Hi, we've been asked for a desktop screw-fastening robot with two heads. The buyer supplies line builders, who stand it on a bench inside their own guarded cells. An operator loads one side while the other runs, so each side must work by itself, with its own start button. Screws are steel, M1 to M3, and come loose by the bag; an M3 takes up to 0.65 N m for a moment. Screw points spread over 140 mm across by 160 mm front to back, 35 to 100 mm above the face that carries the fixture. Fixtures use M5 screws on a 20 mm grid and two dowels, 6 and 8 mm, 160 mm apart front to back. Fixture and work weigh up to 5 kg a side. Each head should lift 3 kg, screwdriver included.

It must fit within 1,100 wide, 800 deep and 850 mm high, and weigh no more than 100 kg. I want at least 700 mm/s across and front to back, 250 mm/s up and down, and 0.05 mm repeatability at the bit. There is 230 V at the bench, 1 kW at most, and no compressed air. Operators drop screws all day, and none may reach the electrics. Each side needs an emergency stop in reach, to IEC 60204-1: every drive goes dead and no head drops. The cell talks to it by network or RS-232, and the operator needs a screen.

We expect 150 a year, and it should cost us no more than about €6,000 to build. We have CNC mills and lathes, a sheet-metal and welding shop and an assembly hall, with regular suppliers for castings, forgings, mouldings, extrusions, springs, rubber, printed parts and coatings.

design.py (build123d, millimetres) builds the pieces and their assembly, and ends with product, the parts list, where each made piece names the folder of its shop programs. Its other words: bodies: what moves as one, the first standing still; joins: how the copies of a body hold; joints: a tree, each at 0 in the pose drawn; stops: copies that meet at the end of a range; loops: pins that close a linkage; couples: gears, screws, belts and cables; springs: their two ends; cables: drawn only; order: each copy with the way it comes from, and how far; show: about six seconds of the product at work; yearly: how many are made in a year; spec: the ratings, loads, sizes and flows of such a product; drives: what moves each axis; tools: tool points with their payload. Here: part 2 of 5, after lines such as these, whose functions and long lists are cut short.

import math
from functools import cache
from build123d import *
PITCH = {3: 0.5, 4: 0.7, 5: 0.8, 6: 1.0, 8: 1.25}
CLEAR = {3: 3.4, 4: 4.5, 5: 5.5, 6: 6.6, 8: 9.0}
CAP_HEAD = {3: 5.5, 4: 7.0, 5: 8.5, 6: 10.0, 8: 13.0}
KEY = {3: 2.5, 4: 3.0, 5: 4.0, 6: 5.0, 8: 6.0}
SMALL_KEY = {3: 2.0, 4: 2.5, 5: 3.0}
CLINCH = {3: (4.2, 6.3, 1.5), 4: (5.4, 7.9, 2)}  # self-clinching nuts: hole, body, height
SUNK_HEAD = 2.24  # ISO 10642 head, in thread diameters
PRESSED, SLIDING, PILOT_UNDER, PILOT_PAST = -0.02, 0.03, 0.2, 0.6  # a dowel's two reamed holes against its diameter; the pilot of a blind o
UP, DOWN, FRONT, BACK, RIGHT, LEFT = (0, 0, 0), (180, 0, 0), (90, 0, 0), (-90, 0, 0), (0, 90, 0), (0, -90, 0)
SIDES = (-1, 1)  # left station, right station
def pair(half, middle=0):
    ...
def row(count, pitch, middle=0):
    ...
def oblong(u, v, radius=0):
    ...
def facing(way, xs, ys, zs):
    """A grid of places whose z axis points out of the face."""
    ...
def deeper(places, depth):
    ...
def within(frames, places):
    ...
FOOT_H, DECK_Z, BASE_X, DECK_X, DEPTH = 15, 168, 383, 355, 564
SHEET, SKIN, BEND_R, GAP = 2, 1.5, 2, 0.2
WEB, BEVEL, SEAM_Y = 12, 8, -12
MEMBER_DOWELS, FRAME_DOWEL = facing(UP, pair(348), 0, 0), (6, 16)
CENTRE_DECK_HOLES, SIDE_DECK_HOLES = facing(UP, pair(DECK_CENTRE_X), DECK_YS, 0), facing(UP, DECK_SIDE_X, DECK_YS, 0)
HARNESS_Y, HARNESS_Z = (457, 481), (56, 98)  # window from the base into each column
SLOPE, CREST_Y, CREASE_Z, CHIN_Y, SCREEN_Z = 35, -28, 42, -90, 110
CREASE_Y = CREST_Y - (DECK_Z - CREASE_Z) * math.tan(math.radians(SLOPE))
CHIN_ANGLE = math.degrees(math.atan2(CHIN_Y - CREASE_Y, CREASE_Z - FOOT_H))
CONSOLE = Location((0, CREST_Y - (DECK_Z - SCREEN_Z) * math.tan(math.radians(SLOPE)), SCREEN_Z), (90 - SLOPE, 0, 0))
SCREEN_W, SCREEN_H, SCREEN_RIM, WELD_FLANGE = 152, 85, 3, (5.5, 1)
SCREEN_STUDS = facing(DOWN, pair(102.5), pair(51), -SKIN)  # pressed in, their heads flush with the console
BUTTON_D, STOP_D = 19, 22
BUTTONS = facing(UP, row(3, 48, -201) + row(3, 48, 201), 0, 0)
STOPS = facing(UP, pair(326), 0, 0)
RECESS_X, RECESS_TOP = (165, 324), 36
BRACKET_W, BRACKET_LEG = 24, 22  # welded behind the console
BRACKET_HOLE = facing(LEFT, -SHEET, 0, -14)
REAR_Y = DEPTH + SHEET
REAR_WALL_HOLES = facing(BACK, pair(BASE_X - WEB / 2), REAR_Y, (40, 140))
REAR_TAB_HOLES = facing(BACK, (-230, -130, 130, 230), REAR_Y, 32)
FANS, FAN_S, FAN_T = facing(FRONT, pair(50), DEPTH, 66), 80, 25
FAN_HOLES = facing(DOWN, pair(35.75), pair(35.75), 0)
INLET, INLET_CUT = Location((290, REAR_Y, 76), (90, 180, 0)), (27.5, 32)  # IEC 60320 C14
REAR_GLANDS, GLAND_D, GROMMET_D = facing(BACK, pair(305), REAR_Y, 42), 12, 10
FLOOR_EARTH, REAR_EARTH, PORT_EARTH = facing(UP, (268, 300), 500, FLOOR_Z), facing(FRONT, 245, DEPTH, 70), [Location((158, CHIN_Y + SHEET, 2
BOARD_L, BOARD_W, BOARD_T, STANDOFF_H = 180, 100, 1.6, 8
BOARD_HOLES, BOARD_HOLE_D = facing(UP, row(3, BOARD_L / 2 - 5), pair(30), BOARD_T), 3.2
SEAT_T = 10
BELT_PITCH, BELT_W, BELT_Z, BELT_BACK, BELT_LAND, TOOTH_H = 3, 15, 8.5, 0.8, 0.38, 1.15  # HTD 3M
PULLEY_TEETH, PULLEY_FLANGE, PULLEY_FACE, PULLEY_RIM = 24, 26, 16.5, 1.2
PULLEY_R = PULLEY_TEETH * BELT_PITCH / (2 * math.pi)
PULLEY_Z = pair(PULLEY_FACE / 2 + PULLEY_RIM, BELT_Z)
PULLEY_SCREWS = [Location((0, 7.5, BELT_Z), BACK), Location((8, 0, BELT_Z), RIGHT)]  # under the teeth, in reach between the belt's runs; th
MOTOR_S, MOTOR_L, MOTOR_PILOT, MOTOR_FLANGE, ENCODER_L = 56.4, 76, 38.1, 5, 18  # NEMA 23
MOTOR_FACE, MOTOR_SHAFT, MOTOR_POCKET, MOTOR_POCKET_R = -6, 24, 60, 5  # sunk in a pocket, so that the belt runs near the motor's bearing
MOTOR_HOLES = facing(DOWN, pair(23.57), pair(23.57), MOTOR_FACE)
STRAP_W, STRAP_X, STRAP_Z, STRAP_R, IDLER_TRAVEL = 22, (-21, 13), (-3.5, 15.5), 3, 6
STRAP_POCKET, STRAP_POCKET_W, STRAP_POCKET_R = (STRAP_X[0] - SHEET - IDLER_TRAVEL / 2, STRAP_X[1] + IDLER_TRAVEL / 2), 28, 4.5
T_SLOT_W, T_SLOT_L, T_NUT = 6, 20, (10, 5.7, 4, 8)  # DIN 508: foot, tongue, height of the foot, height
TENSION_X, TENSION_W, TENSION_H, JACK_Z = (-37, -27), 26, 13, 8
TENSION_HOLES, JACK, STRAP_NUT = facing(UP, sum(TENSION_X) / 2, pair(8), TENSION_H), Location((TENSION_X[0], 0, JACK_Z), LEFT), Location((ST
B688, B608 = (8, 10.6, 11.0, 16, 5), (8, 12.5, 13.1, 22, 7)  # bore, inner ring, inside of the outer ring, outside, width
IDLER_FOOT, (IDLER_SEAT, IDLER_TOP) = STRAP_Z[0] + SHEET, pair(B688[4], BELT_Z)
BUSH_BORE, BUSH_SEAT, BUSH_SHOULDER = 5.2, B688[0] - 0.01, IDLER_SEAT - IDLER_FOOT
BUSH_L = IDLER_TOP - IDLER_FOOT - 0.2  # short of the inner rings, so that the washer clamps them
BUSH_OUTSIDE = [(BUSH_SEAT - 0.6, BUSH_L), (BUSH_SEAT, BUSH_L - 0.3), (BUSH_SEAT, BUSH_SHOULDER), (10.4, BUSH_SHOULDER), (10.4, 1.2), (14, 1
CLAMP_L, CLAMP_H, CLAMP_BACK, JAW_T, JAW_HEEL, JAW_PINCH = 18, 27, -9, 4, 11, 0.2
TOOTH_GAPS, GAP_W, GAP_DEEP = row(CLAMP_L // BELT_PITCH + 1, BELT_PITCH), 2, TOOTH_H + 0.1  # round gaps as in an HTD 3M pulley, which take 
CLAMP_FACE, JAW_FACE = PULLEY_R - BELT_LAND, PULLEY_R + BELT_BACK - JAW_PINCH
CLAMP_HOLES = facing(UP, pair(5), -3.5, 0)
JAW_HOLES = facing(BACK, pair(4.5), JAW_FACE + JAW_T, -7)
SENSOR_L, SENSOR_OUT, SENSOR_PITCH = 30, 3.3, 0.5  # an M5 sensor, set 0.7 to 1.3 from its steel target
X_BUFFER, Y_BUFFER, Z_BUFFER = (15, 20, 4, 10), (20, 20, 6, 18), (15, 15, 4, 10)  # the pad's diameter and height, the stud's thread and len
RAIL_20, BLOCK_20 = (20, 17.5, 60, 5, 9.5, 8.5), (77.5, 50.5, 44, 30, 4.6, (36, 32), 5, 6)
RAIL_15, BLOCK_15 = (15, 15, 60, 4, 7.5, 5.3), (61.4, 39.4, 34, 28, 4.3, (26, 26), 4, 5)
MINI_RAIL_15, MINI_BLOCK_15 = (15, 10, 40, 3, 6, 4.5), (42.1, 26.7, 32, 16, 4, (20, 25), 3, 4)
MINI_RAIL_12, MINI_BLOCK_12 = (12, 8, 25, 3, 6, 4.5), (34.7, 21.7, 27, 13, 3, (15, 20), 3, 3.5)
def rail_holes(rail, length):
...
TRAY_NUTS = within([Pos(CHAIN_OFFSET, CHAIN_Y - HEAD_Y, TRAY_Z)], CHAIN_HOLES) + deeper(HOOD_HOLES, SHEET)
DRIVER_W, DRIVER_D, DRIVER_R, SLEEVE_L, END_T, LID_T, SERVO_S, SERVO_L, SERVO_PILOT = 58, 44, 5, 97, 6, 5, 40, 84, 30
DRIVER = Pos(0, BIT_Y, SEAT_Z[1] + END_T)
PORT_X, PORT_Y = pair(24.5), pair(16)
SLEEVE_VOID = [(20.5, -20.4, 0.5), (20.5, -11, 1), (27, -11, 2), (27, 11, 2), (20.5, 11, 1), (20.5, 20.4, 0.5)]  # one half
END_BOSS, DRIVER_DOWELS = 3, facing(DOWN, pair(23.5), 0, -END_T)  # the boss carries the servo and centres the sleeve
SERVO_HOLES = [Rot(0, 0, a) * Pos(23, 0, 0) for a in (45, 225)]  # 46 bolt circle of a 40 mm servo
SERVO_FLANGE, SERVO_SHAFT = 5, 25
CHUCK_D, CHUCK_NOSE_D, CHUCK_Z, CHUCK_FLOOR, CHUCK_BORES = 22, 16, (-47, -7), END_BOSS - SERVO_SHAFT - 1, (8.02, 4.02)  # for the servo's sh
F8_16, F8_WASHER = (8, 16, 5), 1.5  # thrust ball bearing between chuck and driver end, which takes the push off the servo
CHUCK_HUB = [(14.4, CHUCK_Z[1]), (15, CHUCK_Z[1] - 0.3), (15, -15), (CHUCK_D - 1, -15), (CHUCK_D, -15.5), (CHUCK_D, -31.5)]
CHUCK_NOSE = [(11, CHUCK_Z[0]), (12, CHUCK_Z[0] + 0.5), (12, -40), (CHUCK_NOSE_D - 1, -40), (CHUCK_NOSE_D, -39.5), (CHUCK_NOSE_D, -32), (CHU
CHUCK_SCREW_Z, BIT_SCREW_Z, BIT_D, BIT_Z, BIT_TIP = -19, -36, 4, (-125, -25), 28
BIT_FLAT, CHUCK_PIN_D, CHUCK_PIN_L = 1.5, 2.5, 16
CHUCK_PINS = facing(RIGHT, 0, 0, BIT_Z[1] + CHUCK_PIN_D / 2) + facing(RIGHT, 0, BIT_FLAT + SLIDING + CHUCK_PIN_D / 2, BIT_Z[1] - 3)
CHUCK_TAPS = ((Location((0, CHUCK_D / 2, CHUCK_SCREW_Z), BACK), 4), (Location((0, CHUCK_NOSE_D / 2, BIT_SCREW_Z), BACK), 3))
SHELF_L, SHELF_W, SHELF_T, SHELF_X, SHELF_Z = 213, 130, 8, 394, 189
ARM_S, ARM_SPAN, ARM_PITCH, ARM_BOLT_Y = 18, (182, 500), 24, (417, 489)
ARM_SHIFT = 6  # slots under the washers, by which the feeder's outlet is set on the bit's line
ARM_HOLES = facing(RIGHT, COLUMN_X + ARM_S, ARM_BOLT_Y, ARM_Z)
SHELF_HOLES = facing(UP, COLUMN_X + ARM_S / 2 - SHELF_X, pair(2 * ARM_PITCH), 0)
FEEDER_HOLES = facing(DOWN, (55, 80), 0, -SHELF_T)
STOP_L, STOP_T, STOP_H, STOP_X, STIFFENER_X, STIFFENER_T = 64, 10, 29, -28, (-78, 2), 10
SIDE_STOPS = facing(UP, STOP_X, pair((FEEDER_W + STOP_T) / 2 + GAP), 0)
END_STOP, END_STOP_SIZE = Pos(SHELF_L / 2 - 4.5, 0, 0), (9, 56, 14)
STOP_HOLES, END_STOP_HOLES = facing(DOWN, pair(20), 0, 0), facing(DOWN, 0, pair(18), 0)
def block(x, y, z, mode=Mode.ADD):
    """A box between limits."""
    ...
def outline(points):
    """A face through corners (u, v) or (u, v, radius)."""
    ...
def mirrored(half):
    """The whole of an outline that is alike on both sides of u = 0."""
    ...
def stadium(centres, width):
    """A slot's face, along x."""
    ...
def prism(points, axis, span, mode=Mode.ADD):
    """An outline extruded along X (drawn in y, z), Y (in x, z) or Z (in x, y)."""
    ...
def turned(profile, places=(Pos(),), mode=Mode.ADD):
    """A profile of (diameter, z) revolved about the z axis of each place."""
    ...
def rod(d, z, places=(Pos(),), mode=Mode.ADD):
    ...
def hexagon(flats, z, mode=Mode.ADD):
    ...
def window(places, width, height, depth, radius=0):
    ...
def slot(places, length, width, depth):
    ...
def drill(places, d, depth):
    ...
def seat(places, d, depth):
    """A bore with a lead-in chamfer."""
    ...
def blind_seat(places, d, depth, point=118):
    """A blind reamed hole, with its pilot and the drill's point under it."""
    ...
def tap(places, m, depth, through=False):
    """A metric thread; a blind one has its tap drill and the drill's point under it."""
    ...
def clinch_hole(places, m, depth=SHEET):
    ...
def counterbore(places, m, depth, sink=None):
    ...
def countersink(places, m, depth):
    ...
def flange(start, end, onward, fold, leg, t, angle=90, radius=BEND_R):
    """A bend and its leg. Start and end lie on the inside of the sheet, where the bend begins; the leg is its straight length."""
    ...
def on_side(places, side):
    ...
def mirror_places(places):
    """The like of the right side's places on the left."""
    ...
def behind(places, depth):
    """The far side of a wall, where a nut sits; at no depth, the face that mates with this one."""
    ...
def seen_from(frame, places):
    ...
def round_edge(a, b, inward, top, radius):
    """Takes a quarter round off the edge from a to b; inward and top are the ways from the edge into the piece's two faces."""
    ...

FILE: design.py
@cache
def make_console():
    cos, outer, half = math.cos(math.radians(SLOPE)), BEND_R + SKIN, DECK_X - GAP
    top_angle, chin_angle = 90 - SLOPE, SLOPE + CHIN_ANGLE
    top_set, chin_set = (outer * math.tan(math.radians(a / 2)) for a in (top_angle, chin_angle))
    top, bottom = (DECK_Z - SCREEN_Z) / cos - top_set, (CREASE_Z - SCREEN_Z) / cos + chin_set
    chin = math.hypot(CHIN_Y - CREASE_Y, CREASE_Z - FOOT_H) - chin_set - SKIN * 1.3
    with BuildPart() as console:
        block(pair(half), (bottom, top), (-SKIN, 0))
        flange((-half, top, -SKIN), (half, top, -SKIN), (0, 1, 0), (0, 0, -1), -CREST_Y - top_set - GAP, SKIN, top_angle)
        flange((-half, bottom, -SKIN), (half, bottom, -SKIN), (0, -1, 0), (0, 0, -1), chin, SKIN, chin_angle)
        # Two openings in the chin lay the ports bare
        drop = (CREASE_Z - RECESS_TOP) / math.cos(math.radians(CHIN_ANGLE))
        chin_face = CONSOLE.inverse() * Location((0, CREASE_Y, CREASE_Z), (90 + CHIN_ANGLE, 0, 0))
        window(within([chin_face], facing(UP, pair(sum(RECESS_X) / 2), -drop - chin, 1)), RECESS_X[1] - RECESS_X[0], 2 * chin, SKIN + 2, 14)
        window([Pos()], SCREEN_W, SCREEN_H, SKIN, 1)
        drill(BUTTONS, BUTTON_D + 0.3, SKIN)
        drill(STOPS, STOP_D + 0.3, SKIN)
        drill(SCREEN_STUDS, 3, SKIN)
    return console.part


@cache
def make_console_bracket():
    bend = SHEET + BEND_R
    with BuildPart() as bracket:
        block((-BRACKET_LEG, -bend), pair(BRACKET_W / 2), (-SHEET, 0))
        flange((-bend, -BRACKET_W / 2, -SHEET), (-bend, BRACKET_W / 2, -SHEET), (1, 0, 0), (0, 0, -1), BRACKET_LEG - bend, SHEET)
        drill(BRACKET_HOLE, CLEAR[4], SHEET)
    return bracket.part


@cache
def make_rear_panel():
    with BuildPart() as panel:
        prism(mirrored([(BASE_X, FOOT_H, 1), (BASE_X, DECK_Z - BEVEL), (BASE_X - BEVEL, DECK_Z)]), "Y", (DEPTH, REAR_Y))
        for offset in row(9, 8):  # the slots guard the fans
            slot(within(FANS, [Location((0, offset, -SHEET), DOWN)]), round(2 * math.sqrt(37 ** 2 - offset ** 2)), 5, SHEET)
        drill(REAR_WALL_HOLES + REAR_TAB_HOLES + deeper(within(FANS, FAN_HOLES), -SHEET), CLEAR[4], SHEET)
        drill(REAR_GLANDS, GLAND_D + GAP, SHEET)
        drill(REAR_EARTH, 4, SHEET)
        window([INLET], *INLET_CUT, SHEET, 1)
    return panel.part


@cache
def make_centre_deck():
    """The lid over the fuses and the stop circuit: it slides out to the front under the saddles, and the tables stay on."""
    with BuildPart() as deck:
        block(pair(STATION_X - DECK_SLOT / 2), pair(DEPTH / 2), (-SHEET, 0))
        drill(CENTRE_DECK_HOLES, CLEAR[3], SHEET)
    return deck.part


@cache
def make_side_deck():
    with BuildPart() as deck:
        block((STATION_X + DECK_SLOT / 2, DECK_X - GAP), pair(DEPTH / 2), (-SHEET, 0))
        drill(SIDE_DECK_HOLES, CLEAR[3], SHEET)
    return deck.part


@cache
def make_io_board():
    with BuildPart() as board:
        block(pair(BOARD_L / 2), pair(BOARD_W / 2), (0, BOARD_T))
        drill(BOARD_HOLES, BOARD_HOLE_D, BOARD_T)
    return board.part


# ================================================================ belt drives
def drive_holes(motors, idlers, sensors, run_out=0):
    """What a bed or the beam needs for its belt drives; run_out lengthens the motor's pocket toward the end."""
    window(within(motors, facing(DOWN, run_out / 2, 0, -SEAT_T)), MOTOR_POCKET + run_out, MOTOR_POCKET, SEAT_T + MOTOR_FACE, MOTOR_POCKET_R)
    seat(within(motors, facing(DOWN, 0, 0, MOTOR_FACE)), MOTOR_PILOT + 0.1, -MOTOR_FACE)
    tap(within(motors, MOTOR_HOLES), 5, -MOTOR_FACE, through=True)
    tap(sensors, 5, SEAT_T, through=True)
    window(within(idlers, [Pos(sum(STRAP_POCKET) / 2, 0, 0)]), STRAP_POCKET[1] - STRAP_POCKET[0], STRAP_POCKET_W, -STRAP_Z[0], STRAP_POCKET_R)
    slot(idlers, T_SLOT_L, T_SLOT_W, SEAT_T)
    tap(within(idlers, deeper(TENSION_HOLES, TENSION_H)), 4, SEAT_T, through=True)


@cache
def make_idler_strap():
    bend = STRAP_X[0] + STRAP_R
    with BuildPart() as strap:
        block((bend, STRAP_X[1]), pair(STRAP_W / 2), (STRAP_Z[0], IDLER_FOOT))
        flange(*((bend, y, IDLER_FOOT) for y in pair(STRAP_W / 2)), (-1, 0, 0), (0, 0, 1), STRAP_Z[1] - IDLER_FOOT - STRAP_R, SHEET, radius=STRAP_R)
        drill([Pos(0, 0, IDLER_FOOT)], CLEAR[5], SHEET)
        clinch_hole([STRAP_NUT], 4)
    return strap.part


@cache
def make_tension_block():
    with BuildPart() as anchor:
        block(TENSION_X, pair(TENSION_W / 2), (0, TENSION_H))
        drill(TENSION_HOLES, CLEAR[4], TENSION_H)
        drill([JACK], CLEAR[4], TENSION_X[1] - TENSION_X[0])
    return anchor.part


@cache
def make_idler_bush():
    with BuildPart() as bush:
        turned([(BUSH_BORE, BUSH_L), *BUSH_OUTSIDE, (BUSH_BORE, 0)])
    return bush.part


@cache
def make_belt_clamp():
    centre = CLAMP_FACE - GAP_DEEP + GAP_W / 2
    with BuildPart() as clamp:
        block(pair(CLAMP_L / 2), (CLAMP_BACK, CLAMP_FACE), (-CLAMP_H, 0))
        with Locations(*facing(UP, TOOTH_GAPS, centre + GAP_W / 2, 0)):
            add(Solid.extrude(Rot(0, 0, 90) * stadium(GAP_W, GAP_W), (0, 0, -CLAMP_H)), mode=Mode.SUBTRACT)
        tap(CLAMP_HOLES, 4, 10)
        tap(deeper(JAW_HOLES, JAW_FACE + JAW_T - CLAMP_FACE), 3, 8)
    return clamp.part


@cache
def make_clamp_jaw():
    """With its heel down on the clamp, it pinches the belt's back."""
    with BuildPart() as jaw:
        block(pair(CLAMP_L / 2), (JAW_FACE, JAW_FACE + JAW_T), (-CLAMP_H, -0.5))
        block(pair(CLAMP_L / 2), (CLAMP_FACE, JAW_FACE), (-JAW_HEEL, -0.5))
        drill(JAW_HOLES, CLEAR[3], JAW_FACE + JAW_T - CLAMP_FACE)
    return jaw.part


# ================================================================ Y axes
@cache
def make_y_bed():
    with BuildPart() as bed:
        prism(BED_SECTION, "X", pair(DEPTH / 2))
        window(within(CAPS, [Pos(0, 0, BED_LIP_Z)]), 2 * CAP_POCKET, STRIP_W + 2 * GAP, BED_LIP_Z, CAP_POCKET_R)  # the caps close its ends
        drive_holes([Y_MOTOR], [Y_IDLER], [Y_SENSOR])
        tap(within([Y_RAIL], rail_holes(RAIL_20, Y_RAIL_L)), 5, SEAT_T, through=True)
        tap(deeper(within(CAPS, CAP_HOLES), CAP_TOP), 4, SEAT_T, through=True)
        counterbore(BED_HOLES, 5, SEAT_T)
        seat(behind(BED_DOWELS, 0), FRAME_DOWEL[0] + SLIDING, SEAT_T)
    return bed.part


@cache
def make_y_saddle():
    top, wing = Y_SADDLE_Z + Y_SADDLE_T, CHEEK_Y + CHEEK_T / 2
    quarter = [(CHEEK_L / 2, wing), (CHEEK_L / 2, Y_SADDLE_W / 2, 7), (Y_SADDLE_L / 2, Y_SADDLE_W / 2, 3)]
    with BuildPart() as saddle:
        prism(mirrored([*quarter, *((x, -y, *r) for x, y, *r in reversed(quarter))]), "Z", (Y_SADDLE_Z, top))
        counterbore(deeper(within(Y_BLOCKS, block_holes(BLOCK_20)), -Y_SADDLE_T), 5, Y_SADDLE_T)
        counterbore(deeper(within([Y_CLAMP], CLAMP_HOLES), -Y_SADDLE_T), 4, Y_SADDLE_T)
        tap(within([Pos(0, 0, top - TABLE_T)], TABLE_HOLES), 4, Y_SADDLE_T, through=True)
        seat(behind(TABLE_DOWELS, top), TABLE_DOWEL[0] + PRESSED, Y_SADDLE_T)
        window(facing(DOWN, 0, pair(BED_INSIDE + BED_LIP_T / 2), Y_SADDLE_Z), Y_SADDLE_L, LIP_GROOVE_W, LIP_GROOVE_DEEP)
    return saddle.part


@cache
def make_cheek():
    with BuildPart() as cheek:
        block(pair(CHEEK_L / 2), pair(CHEEK_T / 2), (0, CHEEK_H))
        drill(facing(UP, pair(CHEEK_PITCH / 2), 0, CHEEK_H), CLEAR[4], CHEEK_H)
        seat([Location((0, 0, 0), DOWN)], TABLE_DOWEL[0] + SLIDING, CHEEK_H)
    return cheek.part


@cache
def make_table():
    with BuildPart() as table:
        prism(oblong(pair(TABLE_L / 2), pair(TABLE_W / 2), 1), "Z", (0, TABLE_T))
        tap(TABLE_GRID, 5, TABLE_T, through=True)
        for at, d in FIXTURE_DOWELS:
            seat([at], d, TABLE_T)  # H7
        blind_seat(TABLE_DOWELS, TABLE_DOWEL[0] + SLIDING, TABLE_DOWEL_IN + 0.5)
        counterbore(TABLE_HOLES, 4, TABLE_T)
    return table.part


@cache
def make_strip_cap():
    with BuildPart() as cap:
        block((0, CAP_R), pair(STRIP_W / 2), (0, STRIP_Z))
        round_edge((0, -STRIP_W, STRIP_Z), (0, STRIP_W, STRIP_Z), (0, 0, -1), (1, 0, 0), CAP_ROUND)
        block((CAP_R, CAP_R + CAP_TONGUE), pair(STRIP_W / 2 - SKIN - CAP_PLAY), (0, CAP_TOP))
        counterbore(CAP_HOLES, 4, CAP_TOP, CAP_SINK)
        tap(deeper(STRIP_HOLES, SKIN + CAP_PLAY), 3, 8)
        tap(CAP_BUFFER, Y_BUFFER[2], Y_BUFFER[3] + 1.5)
    return cap.part


@cache
def make_y_strip():
    length, flat, under = DEPTH / 2 - CAP_R - GAP, STRIP_W / 2 - 2 * SKIN, STRIP_Z - SKIN
    with BuildPart() as strip:
        block(pair(length), pair(flat), (under, STRIP_Z))
        for side in SIDES:
            flange((-length, side * flat, under), (length, side * flat, under), (0, side, 0), (0, 0, -1), STRIP_H - 2 * SKIN, SKIN, radius=SKIN)
        drill(within(CAPS, STRIP_HOLES), CLEAR[3], SKIN)
    return strip.part


# ================================================================ gantry
@cache
def make_right_column():
    shoulder = GANTRY_Z - BEAM_H
    with BuildPart() as column:
        prism(COLUMN_SECTION, "Z", (FOOT_H, GANTRY_Z))
        prism(COLUMN_VOID, "Z", (FOOT_H, GANTRY_Z), Mode.SUBTRACT)
        # The beam sits in a rebate behind a post that carries the covers
        prism([(POST_Y, shoulder, 9), (COLUMN_Y[1] + 1, shoulder), (COLUMN_Y[1] + 1, GANTRY_Z + 1), (POST_Y, GANTRY_Z + 1)], "X", (BASE_X, BEAM_X), Mode.SUBTRACT)
        prism(oblong(HARNESS_Y, HARNESS_Z, 5.5), "X", (BASE_X, COLUMN_VOID_X[0]), Mode.SUBTRACT)
        counterbore(COLUMN_HOLES, 6, COLUMN_T, COLUMN_SINK)
        blind_seat(behind(COLUMN_DOWELS, 0), COLUMN_DOWEL[0] + SLIDING, COLUMN_DOWEL[1] / 2 + 1)
        tap(POST_BUFFERS, X_BUFFER[2], X_BUFFER[3] + 1.5)
        counterbore(BEAM_HOLES, 6, COLUMN_X - BEAM_X)
        tap(deeper(ARM_HOLES, ARM_S), 6, 14)
        tap(SPARE_HOLES, 4, 7)
        tap(on_side(deeper(FRONT_COVER_HOLES, SKIN), 1), 4, 8)
        tap(on_side(deeper(POST_TOP_HOLES, SHEET), 1), 4, 8)
    return column.part


@cache
def make_left_column():
    with BuildPart() as column:
        add(make_right_column().mirror(Plane.YZ))
    return column.part


@cache
def make_beam():
    inside = BEAM_H / 2 - FLANGE_T - 2
    with BuildPart() as beam:
        prism(BEAM_SECTION, "X", pair(BEAM_X))
        block(pair(MID_NOTCH_X), (inside, BEAM_H), (-BEAM_DEEP, -NOTCH_DEEP), Mode.SUBTRACT)
        for side in SIDES:
            block((side * END_NOTCH_X, side * BEAM_X), (-BEAM_H, -inside), (-BEAM_DEEP, -NOTCH_DEEP), Mode.SUBTRACT)
            # The lip stops short of the column's rebate
            block((side * (BASE_X - 1), side * BEAM_X), (-BEAM_H, -inside), (LIP - LIP_CUT, LIP), Mode.SUBTRACT)
        drive_holes(X_MOTORS, X_IDLERS, X_SENSORS, 2 * MOTOR_POCKET_R)
        drill(BRIDGE_HOLES, CLEAR[5], SEAT_T)
        tap(within(X_RAILS, rail_holes(RAIL_15, X_RAIL_L)), 4, SEAT_T, through=True)
        tap(seen_from(BEAM, deeper(mirror_places(BEAM_HOLES) + BEAM_HOLES, COLUMN_X - BEAM_X)), 6, 16.5)
        tap(seen_from(BEAM, deeper(BEAM_TOP_HOLES, SHEET) + deeper(BACK_FOOT_HOLES, SKIN)), 4, FLANGE_T, through=True)
    return beam.part


@cache
def make_middle_stop():
    (inner, outer), (under, top) = BRIDGE_Y, BRIDGE_Z
    with BuildPart() as stop:
        prism(mirrored([(inner, under), (inner, 0), (outer, 0), (outer, top)]), "X", pair(BRIDGE_X))
        block(pair(BRIDGE_X - BRIDGE_BAR), pair(outer), (BRIDGE_LEG, top), Mode.SUBTRACT)  # lays the tensioners bare
        tap(BRIDGE_BUFFERS, X_BUFFER[2], BRIDGE_BAR, through=True)
        tap(deeper(BRIDGE_HOLES, SEAT_T), 5, 9)
    return stop.part


@cache
def make_x_saddle():
    face, lug = X_SADDLE_Z + X_SADDLE_T, X_SADDLE_H / 2 - LUG_H
    quarter = [(X_SADDLE_W / 2, X_SADDLE_H / 2), (X_SADDLE_W / 2, lug), (X_WAIST / 2, lug, 7)]
    with BuildPart() as saddle:
        prism(mirrored([*quarter, *((x, -y, *r) for x, y, *r in reversed(quarter))]), "Z", (X_SADDLE_Z, X_SADDLE_Z + LUG_T))
        # The beam's front cover passes between the lugs
        block(pair(X_SADDLE_W), pair(lug), (face, X_SADDLE_Z + LUG_T), Mode.SUBTRACT)
        window(facing(UP, 0, pair(lug - RIM_GROOVE / 2), face), 2 * X_SADDLE_W, RIM_GROOVE, RIM_GROOVE)
        counterbore(deeper(within(X_RAILS, block_holes(BLOCK_15)) + within([X_CLAMP], CLAMP_HOLES), -X_SADDLE_T), 4, X_SADDLE_T)
        drill(LUG_HOLES, CLEAR[5], LUG_T)
        seat(LUG_DOWELS, LUG_DOWEL[0] + PRESSED, LUG_T)
    return saddle.part


@cache
def make_front_cover():
    bend, half, back = SKIN + FRONT_COVER_R, BASE_X - 1, COLUMN_Y[0]
    flat, ear = BEAM_H / 2 - bend, half + 2
    quarter = [(half, flat), (half, flat - 2, 0.9), (ear, flat - 2, 0.9), (ear, BEAM_H / 2, 1), (FRONT_COVER_X, BEAM_H / 2, 1)]
    with BuildPart() as cover:
        prism(mirrored([*((x, BEAM_Z + z, *r) for x, z, *r in quarter), *((x, BEAM_Z - z, *r) for x, z, *r in reversed(quarter))]), "Y", (back - SKIN, back))
        # Between the columns both edges are folded back; a relief at each end of the folds
        for side in SIDES:
            flange(*((x, back, BEAM_Z + side * flat) for x in pair(half)), (0, 0, side), (0, 1, 0), FRONT_COVER_RIM - bend, SKIN, radius=FRONT_COVER_R)
        drill(FRONT_COVER_HOLES, CLEAR[4], SKIN)
    return cover.part


@cache
def make_top_cover():
    half = [(BASE_X, POST_Y, 2), (BASE_X, COLUMN_Y[0]), (COLUMN_X, COLUMN_Y[0], 1.5), (COLUMN_X, COLUMN_Y[1], 1.5), (BACK_X, COLUMN_Y[1], 2), (BACK_X, BACK_Y, 1.5)]
    with BuildPart() as cover:
        prism(mirrored(half), "Z", (GANTRY_Z, TOP_Z))
        window([Pos(0, CHAIN_Y, TOP_Z)], 2 * (CHAIN_X - CHAIN_FOOT), CHAIN_W - 4, SHEET, 5)
        drill(POST_TOP_HOLES + BEAM_TOP_HOLES + BACK_TOP_HOLES, CLEAR[4], SHEET)
        clinch_hole(within(CHAINS, CHAIN_HOLES), 4)
    return cover.part

@cache
def make_back_cover():
    bend, inner = SKIN + BEND_R, BACK_Y - SKIN
    half, low, high = BACK_X - bend, GANTRY_Z - BEAM_H - SKIN + bend, GANTRY_Z - bend
    with BuildPart() as cover:
        block(pair(half), (inner, BACK_Y), (low, high))
        flange((2 - half, inner, high), (half - 2, inner, high), (0, 0, 1), (0, -1, 0), BACK_Y - bend - BACK_TOP_Y, SKIN)
        flange((-BACK_FOOT_X, inner, low), (BACK_FOOT_X, inner, low), (0, 0, -1), (0, -1, 0), BACK_Y - bend - BACK_FOOT_Y, SKIN)
        for side in SIDES:
            flange((side * half, inner, low + 2), (side * half, inner, high - 2), (side, 0, 0), (0, -1, 0), BACK_Y - bend - COLUMN_Y[1] - 0.5, SKIN)
            slot(facing(BACK, side * (X_MOTOR_X - 20), BACK_Y, row(7, 10, BEAM_Z)), 60, 4, SKIN)
        clinch_hole(deeper(BACK_TOP_HOLES, SHEET), 4, SKIN)
        drill(BACK_FOOT_HOLES, CLEAR[4], SKIN)
    return cover.part


# ================================================================ heads
@cache
def make_z_plate():
    whole = PLATE_T + LAND
    with BuildPart() as plate:
        block(pair(PLATE_W / 2), (-LAND, PLATE_T), PLATE_Z)
        prism(oblong((Z_DATUM, Z_DATUM + MINI_RAIL_15[0] + POCKET_ROOM), PLATE_Z), "Y", (-LAND, 0), Mode.SUBTRACT)
        for z, (left, right) in SUPPORT_X.items():
            top = (PLATE_Z[1] if z == MOUNT_Z else z[1]) + POCKET_R  # the motor lies in the mount's pocket too
            prism(oblong((SCREW_X + left, SCREW_X + right + POCKET_ROOM), (z[0] - POCKET_R - 1, top + 1), POCKET_R), "Y", (-LAND, 0), Mode.SUBTRACT)
        tap(within([Z_RAIL], rail_holes(MINI_RAIL_15, Z_RAIL_L)), 3, PLATE_T, through=True)
        tap(deeper(TRAY_HOLES, SHEET) + [PLATE_CLIP * CLIP_SCREW], 4, whole, through=True)
        tap(deeper([Z_SENSOR], -LAND) + deeper(within([SADDLE_IN_HEAD], LUG_HOLES), LUG_T), 5, whole, through=True)
        seat(deeper(within([SADDLE_IN_HEAD], LUG_DOWELS), LUG_T), LUG_DOWEL[0] + SLIDING, whole)
        counterbore([at for holes in SUPPORT_HOLES.values() for at in holes], 4, PLATE_T)
        tap(deeper(COVER_HOLES, SPOT_X - PLATE_W / 2), 3, 6)
        drill(within([SADDLE_IN_HEAD * X_CLAMP], deeper(CLAMP_HOLES, -LUG_T - whole)), CAP_HEAD[4] + 0.5, whole)
    return plate.part


def screw_support(z, front):
    """A block about the ball screw's axis that is screwed into its pocket in the back plate."""
    left, right = SUPPORT_X[z]
    prism([(left, -SCREW_Y), (left, front, 3), (right, front, 3), (right, -SCREW_Y)], "Z", z)
    tap(seen_from(SCREW, deeper(SUPPORT_HOLES[z], PLATE_T)), 4, 9.6)


@cache
def make_foot_block():
    with BuildPart() as foot:
        screw_support(FOOT_BLOCK_Z, -13)
        tap(seen_from(SCREW, Z_BUFFERS[:1]), Z_BUFFER[2], FOOT_BLOCK_Z[1] - FOOT_BLOCK_Z[0], through=True)
        seat([Pos(0, 0, FOOT_BLOCK_Z[1])], B688[3], FOOT_BLOCK_Z[1] - THREAD_Z[0] + B688[4] + FOOT_FLOAT)  # bearing 688
        drill([Pos(0, 0, FOOT_BLOCK_Z[1])], 13, FOOT_BLOCK_Z[1] - FOOT_BLOCK_Z[0])
    return foot.part


@cache
def make_bearing_block():
    top = [Pos(0, 0, BEARING_BLOCK_Z[1])]
    with BuildPart() as housing:
        screw_support(BEARING_BLOCK_Z, BEARING_BLOCK_FRONT)
        seat(top, B608[3], 2 * B608[4] - THRUST_PROUD)  # two bearings 608
        drill(top, RETAINER_BORE, BEARING_BLOCK_Z[1] - BEARING_BLOCK_Z[0])
        tap(deeper(RETAINER_HOLES, SHEET + THRUST_PROUD), 3, 7)
    return housing.part


@cache
def make_retainer():
    top = THRUST_TOP + SHEET
    with BuildPart() as retainer:
        prism(oblong(pair(BEARING_BLOCK_W / 2), pair(BEARING_BLOCK_FRONT), 3), "Z", (THRUST_TOP, top))
        drill([Pos(0, 0, top)], RETAINER_BORE, SHEET)
        drill(RETAINER_HOLES, CLEAR[3], SHEET)
    return retainer.part


@cache
def make_motor_mount():
    with BuildPart() as mount:
        screw_support(MOUNT_Z, -21)
        tap(seen_from(SCREW, Z_BUFFERS[1:]), Z_BUFFER[2], MOUNT_Z[1] - MOUNT_Z[0], through=True)
        seat([Pos(0, 0, MOUNT_Z[1])], Z_MOTOR_PILOT + 0.1, MOUNT_Z[1] - MOUNT_Z[0])
        drill(Z_MOTOR_HOLES, CLEAR[3], MOUNT_Z[1] - MOUNT_Z[0])
    return mount.part


@cache
def make_z_slide():
    with BuildPart() as slide:
        block(SLIDE_X, (SLIDE_Y, SLIDE_Y + SLIDE_T), SLIDE_Z)
        counterbore(deeper(within(Z_BLOCKS, block_holes(MINI_BLOCK_15)), -SLIDE_T), 3, SLIDE_T)
        tap(deeper(HOLDER_HOLES, SLIDE_Y - ARM_Y), 4, SLIDE_T, through=True)
        tap(within([FLOAT_RAIL], rail_holes(MINI_RAIL_12, FLOAT_RAIL_L)), 3, SLIDE_T, through=True)
    return slide.part


@cache
def make_nut_holder():
    height, lug = HOLDER_H, CARRIER_Y - 2
    with BuildPart() as holder:
        prism([(-41, SLIDE_Y), (-41, ARM_Y, 2), (-11, ARM_Y, 5), (-11, lug, 3), (21, lug, 3), (HOLDER_X, ARM_Y, 3), (HOLDER_X, -4, 3), (-6, -4, 3),
               (-6, SLIDE_Y, 3.5)], "Z", HOLDER_Z)
        seat([SCREW * Pos(0, 0, HOLDER_Z[1])], NUT_D + 0.05, height)
        tap(within([SCREW], deeper(NUT_HOLES, NUT_FLANGE_T)), 4, height, through=True)
        drill([PIN * Pos(0, 0, SPRING_L + height)], CLEAR[4], height)
        tap([FLOAT_SENSOR_HOLE], 5, height, through=True)
        drill(HOLDER_HOLES, CLEAR[4], SLIDE_Y - ARM_Y)
        tap([HOLDER_CLIP * CLIP_SCREW], 4, 9)
    return holder.part


@cache
def make_carrier():
    with BuildPart() as carrier:
        prism(oblong(CARRIER_X, CARRIER_Z, 2), "Y", (CARRIER_Y, CARRIER_Y + CARRIER_T))
        counterbore(deeper(within([FLOAT_BLOCK], block_holes(MINI_BLOCK_12)), -CARRIER_T), 3, CARRIER_T, 3)
        counterbore(FORK_HOLES, 4, CARRIER_T)
        seat(FORK_DOWELS + GUIDE_DOWEL, SMALL_DOWEL[0] + PRESSED, CARRIER_T)
        tap(deeper(GUIDE_HOLES, GUIDE_T), 4, CARRIER_T, through=True)
        tap([PIN], 4, PIN_STUD + 1.5)
    return carrier.part


@cache
def make_float_flag():
    with BuildPart() as flag:
        prism(oblong((-FLAG_W / 2 - 1, FLAG_REACH + FLAG_W / 2), pair(FLAG_W / 2), 1), "Z", (0, SKIN))
        drill([Pos(0, 0, SKIN)], PIN_M + 0.2, SKIN)
    return flag.part


@cache
def make_float_pin():
    with BuildPart() as pin:
        turned([(0, -PIN_STUD), *PIN_FOOT, *PIN_SHANK[::-1], (0, PIN_L)])
        turned(oblong((PIN_RELIEF[0], PIN_D), (-PIN_RELIEF[1], 0)), mode=Mode.SUBTRACT)
    return pin.part


@cache
def make_float_spring():
    with BuildPart() as spring:
        rod(SPRING_D, (0, SPRING_L))
        rod(SPRING_D - 2 * SPRING_WIRE, (0, SPRING_L), mode=Mode.SUBTRACT)
    return spring.part


@cache
def make_driver_fork():
    front, back, height = BIT_Y - DRIVER_D / 2 + 1, BIT_Y + DRIVER_D / 2, SEAT_Z[1] - SEAT_Z[0]
    with BuildPart() as fork:
        prism(mirrored([(FORK_W / 2, front, 4), (FORK_W / 2, back - 5, 2), (FORK_NECK / 2, back + 2, 7), (FORK_NECK / 2, CARRIER_Y)]), "Z", SEAT_Z)
        slot([Pos(0, BIT_Y - DRIVER_D / 2, SEAT_Z[1]) * Rot(0, 0, 90)], DRIVER_D + FORK_GAP, FORK_GAP, height)
        drill(within([DRIVER], facing(UP, PORT_X, PORT_Y, -END_T)), CLEAR[3], height)
        tap(deeper(FORK_HOLES, CARRIER_T), 4, 10)
        blind_seat(behind(FORK_DOWELS, 0), SMALL_DOWEL[0] + SLIDING, SMALL_DOWEL_OUT + 1)
        seat(within([DRIVER], behind(DRIVER_DOWELS, 0)), SMALL_DOWEL[0] + PRESSED, height)
    return fork.part


@cache
def make_bit_guide():
    leg, foot, tip = CARRIER_Y - GUIDE_T, GUIDE_Z + GUIDE_FOOT, BIT_Y - GUIDE_TIP
    with BuildPart() as guide:
        prism([(CARRIER_Y, SEAT_Z[0]), (leg, SEAT_Z[0]), (leg, foot, 7), (tip, foot), (tip, GUIDE_Z), (CARRIER_Y, GUIDE_Z, 2)], "X", pair(GUIDE_W / 2))
        prism(mirrored([(GUIDE_W / 2, tip, 6), (GUIDE_W / 2, 0)]), "Z", (GUIDE_Z, SEAT_Z[0]), Mode.INTERSECT)
        drill(GUIDE_HOLES, CLEAR[4], GUIDE_T)
        seat(behind(GUIDE_DOWEL, 0), SMALL_DOWEL[0] + SLIDING, GUIDE_T)
        seat([Location((0, BIT_Y, GUIDE_Z), DOWN)], BIT_D + 0.5, GUIDE_FOOT)
    return guide.part


def driver_outline():
    return oblong(pair(DRIVER_W / 2), pair(DRIVER_D / 2), DRIVER_R)


@cache
def make_driver_sleeve():
    with BuildPart() as sleeve:
        prism(driver_outline(), "Z", (0, SLEEVE_L))
        prism(mirrored(SLEEVE_VOID), "Z", (0, SLEEVE_L), Mode.SUBTRACT)
        tap(facing(UP, PORT_X, PORT_Y, SLEEVE_L) + facing(DOWN, PORT_X, PORT_Y, 0), 3, 10)
    return sleeve.part


@cache
def make_driver_end():
    with BuildPart() as end:
        prism(driver_outline(), "Z", (-END_T, 0))
        prism(oblong(pair(SLEEVE_VOID[-1][0] - 0.1), pair(SLEEVE_VOID[-1][1] - 0.1), 1.5), "Z", (0, END_BOSS))
        seat([Pos(0, 0, END_BOSS)], SERVO_PILOT + 0.05, END_BOSS)
        drill([Pos()], F8_16[0] + 0.5, END_T)
        drill([Location((0, 0, -END_T), DOWN)], F8_16[1] + 1, CHUCK_Z[1] + F8_16[2] + END_T)
        tap(deeper(SERVO_HOLES, -END_BOSS), 4, END_T + END_BOSS, through=True)
        seat(DRIVER_DOWELS, SMALL_DOWEL[0] + SLIDING, END_T)
        drill(facing(UP, PORT_X, PORT_Y, 0), CLEAR[3], END_T)
    return end.part


@cache
def make_driver_lid():
    with BuildPart() as lid:
        prism(driver_outline(), "Z", (SLEEVE_L, SLEEVE_L + LID_T))
        drill([Pos(0, 0, SLEEVE_L + LID_T)], GLAND_D, LID_T)  # M12 x 1.5
        countersink(facing(UP, PORT_X, PORT_Y, SLEEVE_L + LID_T), 3, LID_T)
    return lid.part


@cache
def make_chuck():
    with BuildPart() as chuck:
        turned([(0, CHUCK_Z[1]), *CHUCK_HUB[:-1], *CHUCK_NOSE[::-1], (0, CHUCK_Z[0])])
        rod(CHUCK_BORES[0], (CHUCK_FLOOR, CHUCK_Z[1]), mode=Mode.SUBTRACT)
        seat([Location((0, 0, CHUCK_Z[0]), DOWN)], CHUCK_BORES[1], CHUCK_FLOOR - CHUCK_Z[0])
        rod(CHUCK_PIN_D, pair(CHUCK_D), CHUCK_PINS, Mode.SUBTRACT)
        for at, m in CHUCK_TAPS:
            tap([at], m, at.position.Y, through=True)
    return chuck.part


@cache
def make_chain_tray():
    bend, back, step = SHEET + TRAY_R, CHAIN_Y - HEAD_Y + CHAIN_W / 2, COVER_BACK + 2
    with BuildPart() as tray:
        prism(mirrored([(TRAY_W / 2, PLATE_T + bend), (TRAY_W / 2, step, 3), (TRAY_NECK / 2, step, 2), (TRAY_NECK / 2, back, 3)]), "Z", (TRAY_Z - SHEET, TRAY_Z))
        flange((-TRAY_W / 2, PLATE_T + bend, TRAY_Z - SHEET), (TRAY_W / 2, PLATE_T + bend, TRAY_Z - SHEET), (0, -1, 0), (0, 0, -1), TRAY_Z - bend - TRAY_FOOT, SHEET, radius=TRAY_R)
        drill(TRAY_HOLES, CLEAR[4], SHEET)
        drill([Pos(*LEAD_HOLE, TRAY_Z)], GROMMET_D, SHEET)
        clinch_hole(TRAY_NUTS, 4)
        clinch_hole(within(JUNCTION_SEATS, JUNCTION_HOLES), 3)
    return tray.part


@cache
def make_hood_plate():
    bend, half = SHEET + BEND_R, COVER_W / 2 + (HOOD_Y - SHEET - PLATE_T / 2) * TAPER - COVER_WALL - 0.4
    with BuildPart() as plate:
        # The cables come in from the drag chain beside its foot
        prism(mirrored([(HOOD_FOOT_W / 2, TRAY_Z + bend), (HOOD_FOOT_W / 2, HOOD_LOW, 3), (half, HOOD_LOW, 3), (half, COVER_Z[1] - COVER_WALL - 0.5, 4)]), "Y", (HOOD_Y - SHEET, HOOD_Y))
        flange(*((x, HOOD_Y - SHEET, TRAY_Z + bend) for x in pair(HOOD_FOOT_W / 2)), (0, 0, -1), (0, -1, 0), HOOD_Y - bend - HOOD_FOOT_Y, SHEET)
        drill(HOOD_HOLES, CLEAR[4], SHEET)
    return plate.part


def cover_section(z, fall, wall):
    """The Z cover at one height: a crowned front, rounded corners, and sides that run on past its rear edge."""
    draft, front, back, r = math.radians(COVER_DRAFT), COVER_FRONT + fall + wall, COVER_BACK + 2, COVER_CORNER - wall
    crown = (COVER_W ** 2 / 4 + COVER_CROWN ** 2) / (2 * COVER_CROWN) - wall
    side = Vector(COVER_W / 2 - wall / math.cos(draft), PLATE_T / 2)
    lean = math.asin(((side - Vector(0, front + crown)).dot(Vector(math.cos(draft), -math.sin(draft))) - r) / (crown - r)) - draft
    x, y = (crown - r) * math.sin(lean), front + crown - (crown - r) * math.cos(lean)
    corner = [(x + r * math.sin(a), y - r * math.cos(a)) for a in (lean, math.pi / 4, math.pi / 2 - draft)]
    p = [Vector(u, v, z) for u, v in ((0, front), *mirrored([*corner, (side.X + (back - side.Y) * TAPER, back)]))]
    arc, line = Edge.make_three_point_arc, Edge.make_line
    return Wire([arc(p[8], p[0], p[1]), arc(*p[1:4]), line(*p[3:5]), line(*p[4:6]), line(*p[5:7]), arc(*p[6:9])])


@cache
def cover_body(wall):
    """The cover's outside, or with a wall the room in it."""
    shoulder, nose = COVER_Z[1] - COVER_NOSE, COVER_NOSE - wall
    start = 2 * COVER_LEAN / (shoulder - COVER_STRAIGHT)
    turns = [start + k * (math.radians(80) - start) / 6 for k in range(7)]
    top = shoulder + nose * (math.sin(turns[-1]) - math.sin(start))
    lean = [(COVER_STRAIGHT + k / 4 * (shoulder - COVER_STRAIGHT), COVER_LEAN * (k / 4) ** 2) for k in range(5)]
    crest = []
    for a in turns:
        z = shoulder + (COVER_Z[1] + 0.1 - wall - shoulder) / (top - shoulder) * nose * (math.sin(a) - math.sin(start))
        share = ((a - start) / (turns[-1] - start)) ** 3
        crest.append((z, COVER_LEAN + nose * (math.cos(start) - math.cos(a)) + COVER_BROW * share))
    trunk = Solid.extrude(Face(cover_section(*lean[0], wall)), (0, 0, COVER_Z[0] - 5 - COVER_STRAIGHT))
    ends = (COVER_FRONT - 1, COVER_BACK)
    side_view = [*((y, COVER_Z[0] + (PLATE_T - y) * SHUT_OFF) for y in ends), *((y, COVER_Z[1] - wall + (y - COVER_BACK) * TAPER) for y in ends[::-1])]
    with BuildPart() as body:
        add(trunk.fuse(*(Solid.make_loft([cover_section(*at, wall) for at in rows]) for rows in (lean, crest))) & across(side_view))
        for side in SIDES:
            edge = [(side * (COVER_W / 2 - wall + (y - PLATE_T / 2) * TAPER + 0.01), y, COVER_Z[1] - wall + (y - COVER_BACK) * TAPER + 0.01) for y in (COVER_FRONT, COVER_BACK + 1)]
            round_edge(*edge, (0, 0, -1), (-side, 0, 0), COVER_EDGE - wall)
    return body.part


def across(side_view):
    return Solid.extrude(Plane.YZ.offset(-COVER_W) * outline(side_view), (2 * COVER_W, 0, 0))


def cover_openings(below=5):
    """What is cut from the shell for the beam, and for the screwdriver's fork; both run on that far below it."""
    low, back = COVER_Z[0] - below, COVER_BACK + 1
    return [across([(PLATE_T, low), (back, low), (back, COVER_STEP + (back - PLATE_T) * SHUT_OFF), (PLATE_T, COVER_STEP, 1.5)]),
            Solid.extrude(Plane.XZ.offset(1 - COVER_FRONT) * outline(mirrored([(NOTCH_W / 2, low), (NOTCH_W / 2, NOTCH_Z, 4)])), (0, 12, 0))]


def cover_piercings(side, reach=10):
    """The vents and screw holes in one side, from inside the cover to that far outside it."""
    with BuildPart() as cutters:
        with BuildSketch(Plane.YZ.offset(side * (COVER_W / 2 - 8))):
            for y in VENTS:
                SlotArc(Edge.make_tangent_arc((y, VENT_Z[0]), (0, 1), (y + VENT_SWEEP, VENT_Z[1])), VENT_W)
        extrude(amount=side * (8 + reach))
        out = COVER_W / 2 + reach - SPOT_X
        turned([(0, -6), (CLEAR[3], -6), (CLEAR[3], 0), (SPOT_D, 0), (SPOT_D, out), (0, out)], on_side(COVER_HOLES, side))
    return cutters.part


@cache
def make_cover_moulding():
    with BuildPart() as cover:
        add(cover_body(0))
        add([cover_body(COVER_WALL), *cover_openings(), *map(cover_piercings, SIDES)], mode=Mode.SUBTRACT)
    return cover.part


@cache
def make_z_cover(station):
    with BuildPart() as cover:
        add(make_cover_moulding())
        drill(deeper([COVER_SOCKETS[station]], -1), SOCKET_D + 0.3, COVER_WALL + 2)
    return cover.part


# ================================================================ feeder shelves
@cache
def make_feeder_arm():
    bit_line = HEAD_Y + BIT_Y
    with BuildPart() as arm:
        block(pair(ARM_S / 2), ARM_SPAN, pair(ARM_S / 2))
        drill(facing(RIGHT, ARM_S / 2, tuple(y for k in range(13) if (y := ARM_BOLT_Y[1] - k * ARM_PITCH) not in ARM_BOLT_Y), 0), CLEAR[6], ARM_S)
        slot([at * Rot(0, 0, 90) for at in facing(RIGHT, ARM_S / 2, ARM_BOLT_Y, 0)], CLEAR[6] + ARM_SHIFT, CLEAR[6], ARM_S)
        tap(facing(UP, 0, row(9, ARM_PITCH, bit_line), ARM_S / 2), 5, ARM_S, through=True)
    return arm.part


@cache
def make_shelf():
    with BuildPart() as shelf:
        prism(oblong(pair(SHELF_L / 2), pair(SHELF_W / 2), 1), "Z", (-SHELF_T, 0))
        countersink(SHELF_HOLES, 5, SHELF_T)
        drill(deeper(within(SIDE_STOPS, STOP_HOLES) + within([END_STOP], END_STOP_HOLES), -SHELF_T) + FEEDER_HOLES, CLEAR[4], SHELF_T)
    return shelf.part


@cache
def make_stiffener():
    with BuildPart() as plate:
        prism(oblong(STIFFENER_X, pair(SHELF_W / 2), 1), "Z", (-SHELF_T - STIFFENER_T, -SHELF_T))
        counterbore(deeper(within(SIDE_STOPS, STOP_HOLES), -SHELF_T - STIFFENER_T), 4, STIFFENER_T)
    return plate.part


@cache
def make_side_stop():
    with BuildPart() as stop:
        block(pair(STOP_L / 2), pair(STOP_T / 2), (0, STOP_H))
        tap(STOP_HOLES, 4, 13)
    return stop.part


@cache
def make_end_stop():
    with BuildPart() as stop:
        block(pair(END_STOP_SIZE[0] / 2), pair(END_STOP_SIZE[1] / 2), (0, END_STOP_SIZE[2]))
        tap(END_STOP_HOLES, 4, 9.5)
    return stop.part


# ================================================================ standard parts
@cache
def make_screw(standard, m, length):
    tip = [(0, -length), (m - 1.2 * PITCH[m], -length), (m, 0.6 * PITCH[m] - length)]
    head, rim, sunk = CAP_HEAD[m], 1.9 * m, SUNK_HEAD * m
    profile, key, socket = {
        "ISO4762": ([(m, 0), (head, 0), (head, 0.9 * m), (head - 0.2 * m, m), (0, m)], KEY[m], (0.45 * m, m)),
        "ISO7380": ([(m, 0), (rim, 0), (rim, 0.08 * m), (0.88 * rim, 0.26 * m), (0.66 * rim, 0.45 * m), (0.45 * rim, 0.55 * m), (0, 0.55 * m)], SMALL_KEY.get(m), (0.2 * m, m)),
        "ISO10642": ([(m, (m - sunk) / 2), (sunk, 0), (0, 0)], SMALL_KEY.get(m), (-0.4 * m, 0)),
        "ISO4026": ([(m, 0), (0, 0)], m / 2, (-1.5, 0))}[standard]
    with BuildPart() as screw:
        turned(tip + profile)
        hexagon(key, socket, Mode.SUBTRACT)
    return screw.part


@cache
def make_jack_screw(m, length, flats, head):
    with BuildPart() as screw:
        turned([(0, -length), (m - 1.2 * PITCH[m], -length), (m, 0.6 * PITCH[m] - length), (m, 0), (0, 0)])
        hexagon(flats, (0, head))
    return screw.part


@cache
def make_t_nut():
    foot, tongue, shoulder, height = T_NUT
    with BuildPart() as nut:
        block(pair(foot / 2), pair(foot / 2), (0, shoulder))
        block(pair(foot / 2), pair(tongue / 2), (shoulder - height, 0))
        drill([Pos(0, 0, shoulder)], 5, height)
    return nut.part


@cache
def make_nut(m, flats, height, collar=0):
    with BuildPart() as nut:
        hexagon(flats, (0, height))
        turned([(m, 0), (flats, 0), (1.2 * flats, 0.06 * flats), (1.2 * flats, height - 0.06 * flats), (flats, height), (m, height)], mode=Mode.INTERSECT)
        if collar:
            turned([(m, height), (0.94 * flats, height), (0.8 * flats, height + collar), (m, height + collar)])
    return nut.part


@cache
def make_ring(bore, outside, width):
    """A washer, or one ring of a ball bearing."""
    with BuildPart() as ring:
        turned([(bore, 0), (outside, 0), (outside, width), (bore, width)])
    return ring.part


@cache
def make_pin(d, length):
    with BuildPart() as pin:
        turned([(0, 0), (0.8 * d, 0), (d, 0.1 * d), (d, length - 0.1 * d), (0.8 * d, length), (0, length)])
    return pin.part


@cache
def make_chuck_pin():
    half, bore = CHUCK_PIN_L / 2, CHUCK_PIN_D - 1
    with BuildPart() as pin:
        turned([(bore, -half), (CHUCK_PIN_D - 0.5, -half), (CHUCK_PIN_D, 0.5 - half), (CHUCK_PIN_D, half - 0.5), (CHUCK_PIN_D - 0.5, half), (bore, half)])
        block(pair(0.15), (0, CHUCK_PIN_D), pair(half), Mode.SUBTRACT)
    return pin.part


@cache
def make_cover_pad():
    d, height = COVER_PAD
    with BuildPart() as pad:
        rod(d, (-height, 0))
    return pad.part


@cache
def make_stud(d, length):
    with BuildPart() as stud:
        turned([(0, 0), (d, 0), (d, length - 0.4), (d - 0.7, length), (0, length)])
    return stud.part


@cache
def make_weld_stud(length):
    with BuildPart() as stud:
        add(make_stud(4, length))
        rod(WELD_FLANGE[0], (0, WELD_FLANGE[1]))
    return stud.part


@cache
def make_clinch_nut(m):
    shank, body, height = CLINCH[m]
    with BuildPart() as nut:
        turned([(m, -0.9), (shank, -0.9), (shank, 0), (body, 0), (body, height), (m, height)])
    return nut.part


@cache
def make_bearing_nut():
    with BuildPart() as nut:
        rod(11.5, (0, 1))  # bears on the inner ring only
        hexagon(14, (1, LOCK_NUT_H))
        drill([Pos(0, 0, LOCK_NUT_H)], B608[0], LOCK_NUT_H)
    return nut.part


@cache
def make_stud_rubber(d, height, m, length, taper=1.0):
    """A foot or buffer: rubber on +z, its stud on -z."""
    with BuildPart() as rubber:
        turned([(0, -length), (m, -length), (m, 0), (d, 0), (d * taper, height - 1), (d * taper - 2, height), (0, height)])
    return rubber.part


# ================================================================ bought guides and drives
def rail_section(rail, play=0):
    half, height = rail[0] / 2 + play, rail[1]
    waist = half - 0.12 * rail[0]
    return mirrored([(half, -play), (half, 0.45 * height), (waist, 0.58 * height), (waist, 0.68 * height), (half, 0.8 * height), (half, height + play)])


@cache
def make_rail(rail, length):
    _, height, _, m, head, sink = rail
    places = deeper(rail_holes(rail, length), -height)
    with BuildPart() as bar:
        prism(rail_section(rail), "X", pair(length / 2))
        drill(places, m + 0.5, height)
        drill(places, head, sink)
    return bar.part


@cache
def make_rail_block(rail, kind):
    length, steel, width, height, gap, _, m, deep = kind
    with BuildPart() as carriage:
        block(pair(steel / 2), pair(width / 2), (gap, height))
        block(pair(length / 2), pair(width / 2 - 0.5), (gap, height - 1))  # end caps with wipers
        prism(rail_section(rail, 0.1), "X", pair(length), Mode.SUBTRACT)
        drill(block_holes(kind), m, deep)
    return carriage.part


def octagon(side, corner):
    half = side / 2
    return mirrored([(half - corner, -half), (half, corner - half), (half, half - corner), (half - corner, half)])


def rotor(d, core, z, shaft, flat):
    """A motor's shaft with its flat, and the rotor on it."""
    rod(d, shaft)
    rod(core, z)
    block(pair(d), (d / 2 - 0.5, d), flat, Mode.SUBTRACT)


@cache
def make_axis_motor():
    face, back = MOTOR_FACE, MOTOR_FACE - MOTOR_L
    with BuildPart() as motor:
        prism(octagon(MOTOR_S, 2), "Z", (back, face))
        rod(MOTOR_PILOT, (face, face + 1.6))
        for at in MOTOR_HOLES:
            x, y, _ = at.position
            block((math.copysign(abs(x) - 4.8, x), 2 * x), (math.copysign(abs(y) - 4.8, y), 2 * y), (back, face - MOTOR_FLANGE), Mode.SUBTRACT)
        drill(deeper(MOTOR_HOLES, -MOTOR_FLANGE), 5.1, MOTOR_FLANGE)
        rod(8.1, (back + 2, face + 2), mode=Mode.SUBTRACT)
        rod(35.4, (back + 12.9, face - 9.9), mode=Mode.SUBTRACT)
    return motor.part


@cache
def make_axis_encoder():
    back = MOTOR_FACE - MOTOR_L
    with BuildPart() as encoder:
        prism(octagon(MOTOR_S, 20), "Z", (back - ENCODER_L, back))
    return encoder.part


@cache
def make_axis_rotor():
    back, end = MOTOR_FACE - MOTOR_L, MOTOR_FACE + MOTOR_SHAFT
    with BuildPart() as shaft:
        rotor(8, 35, (back + 13, MOTOR_FACE - 10), (back + 3, end), (end - 15, end))
    return shaft.part


def toothed_wheel():
    low, high = PULLEY_Z
    rim = []
    for k in range(PULLEY_TEETH):
        for along, depth in ((-1.05, 0), (-0.7, TOOTH_H + 0.1), (0.7, TOOTH_H + 0.1), (1.05, 0)):
            angle, radius = (k * BELT_PITCH + along) / PULLEY_R, PULLEY_R - BELT_LAND - depth
            rim.append((radius * math.cos(angle), radius * math.sin(angle)))
    prism(rim, "Z", (low, high))
    rod(PULLEY_FLANGE, (low, low + PULLEY_RIM))
    rod(PULLEY_FLANGE, (high - PULLEY_RIM, high))


@cache
def make_pulley():
    with BuildPart() as pulley:
        toothed_wheel()
        rod(8, PULLEY_Z, mode=Mode.SUBTRACT)
        drill(deeper(PULLEY_SCREWS, -4), 4, 10)
    return pulley.part


@cache
def make_idler():
    with BuildPart() as idler:
        toothed_wheel()
        rod(B688[1] + 0.1, PULLEY_Z, mode=Mode.SUBTRACT)
        for span in ((PULLEY_Z[0], IDLER_SEAT), (IDLER_TOP, PULLEY_Z[1])):  # recesses down to the bearings
            rod(B688[3], span, mode=Mode.SUBTRACT)
    return idler.part

@cache
def make_belt(span):
    """An endless belt from the motor's pulley at the origin to the idler at x = -span."""
    half = span + math.pi * PULLEY_R

    def point(s, out):
        if s >= half:
            x, y = point(s - half, out)
            return -span - x, -y
        if s < span:
            return s - span, PULLEY_R + out
        return (PULLEY_R + out) * math.sin((s - span) / PULLEY_R), (PULLEY_R + out) * math.cos((s - span) / PULLEY_R)

    tooth = ((-0.95, 0), (-0.5, TOOTH_H), (0.5, TOOTH_H), (0.95, 0))
    teeth = [point((k * BELT_PITCH + along) % (2 * half), -BELT_LAND - depth) for k in range(round(2 * half / BELT_PITCH)) for along, depth in tooth]
    back = Pos(-span / 2, 0) * stadium(span, 2 * (PULLEY_R + BELT_BACK))
    with BuildPart() as belt:
        extrude(Pos(0, 0, BELT_Z - BELT_W / 2) * Face(back.outer_wire(), [Wire.make_polygon(teeth)]), amount=BELT_W, dir=(0, 0, 1), clean=False)
    return belt.part


@cache
def make_sensor():
    with BuildPart() as sensor:
        rod(5, (SENSOR_OUT - SENSOR_L, SENSOR_OUT))
    return sensor.part


@cache
def make_ball_screw():
    (low, high), (collar, end) = THREAD_Z, DRIVE_END_Z
    journal = B688[0] + 0.005  # k5
    with BuildPart() as screw:
        turned([(0, low - 7), (7, low - 7), (journal, low - 6.5), (journal, low), (SCREW_D, low), (SCREW_D, high), (8, high), (8, collar), (6, collar), (6, end), (0, end)])
        block(pair(3), (2.5, 3), (collar + 2, end), Mode.SUBTRACT)
    return screw.part


@cache
def make_ball_nut():
    top = HOLDER_Z[1] + NUT_FLANGE_T
    with BuildPart() as nut:
        rod(NUT_FLANGE, (HOLDER_Z[1], top))
        block(pair(NUT_FLANGE), pair(NUT_FLATS / 2), (0, top), Mode.INTERSECT)
        rod(NUT_D, (top - NUT_L, top))
        drill([Pos(0, 0, top)], SCREW_D, NUT_L)
        drill(NUT_HOLES, CLEAR[4], NUT_FLANGE_T)
    return nut.part


@cache
def make_coupling():
    low, high = COUPLING_Z
    with BuildPart() as coupling:
        turned([(6, low), (19, low), (19, low + 8), (15, low + 8), (15, high - 8), (19, high - 8), (19, high), (5, high), (5, low + 12.5), (6, low + 12.5)])
        drill(deeper(COUPLING_SCREWS, -2), 4, 9)
    return coupling.part


@cache
def make_z_motor():
    face = MOUNT_Z[1]
    with BuildPart() as motor:
        prism(octagon(Z_MOTOR_S, 4.5), "Z", (face, face + Z_MOTOR_L))
        rod(Z_MOTOR_PILOT, (face - 2, face))
        drill(deeper(Z_MOTOR_HOLES, face - MOUNT_Z[0]), 3, 4.5)
        rod(5.1, (face - 2, face + Z_MOTOR_L), mode=Mode.SUBTRACT)
        rod(26.4, (face + 7.9, face + Z_MOTOR_L - 8.9), mode=Mode.SUBTRACT)
    return motor.part


@cache
def make_z_brake():
    back = MOUNT_Z[1] + Z_MOTOR_L
    with BuildPart() as brake:
        prism(octagon(Z_MOTOR_S, 8), "Z", (back, back + 24))
        prism(octagon(Z_MOTOR_S - 5, 9), "Z", (back + 24, back + Z_BRAKE_L))  # encoder
        rod(5.1, (back, back + Z_BRAKE_L - 4), mode=Mode.SUBTRACT)
    return brake.part


@cache
def make_z_rotor():
    face = MOUNT_Z[1]
    with BuildPart() as shaft:
        rotor(5, 26, (face + 8, face + Z_MOTOR_L - 9), (face - 24, face + Z_MOTOR_L + Z_BRAKE_L - 5), (face - 24, face - 9))
    return shaft.part


@cache
def make_servo():
    with BuildPart() as motor:
        prism(octagon(SERVO_S, 1.5), "Z", (0, SERVO_L))
        rod(SERVO_PILOT, (-2.5, 0))
        for at in SERVO_HOLES:
            x, y, _ = at.position
            block((math.copysign(abs(x) - 4, x), 2 * x), (math.copysign(abs(y) - 4, y), 2 * y), (SERVO_FLANGE, SERVO_L), Mode.SUBTRACT)
        drill(deeper(SERVO_HOLES, -SERVO_FLANGE), CLEAR[4], SERVO_FLANGE)
        rod(8.1, (-3, SERVO_L - 6), mode=Mode.SUBTRACT)
        rod(19.6, (13.9, 56.1), mode=Mode.SUBTRACT)
    return motor.part


@cache
def make_servo_rotor():
    with BuildPart() as shaft:
        rotor(8, 19, (14, 56), (-SERVO_SHAFT, SERVO_L - 7), (-SERVO_SHAFT, -11))
    return shaft.part
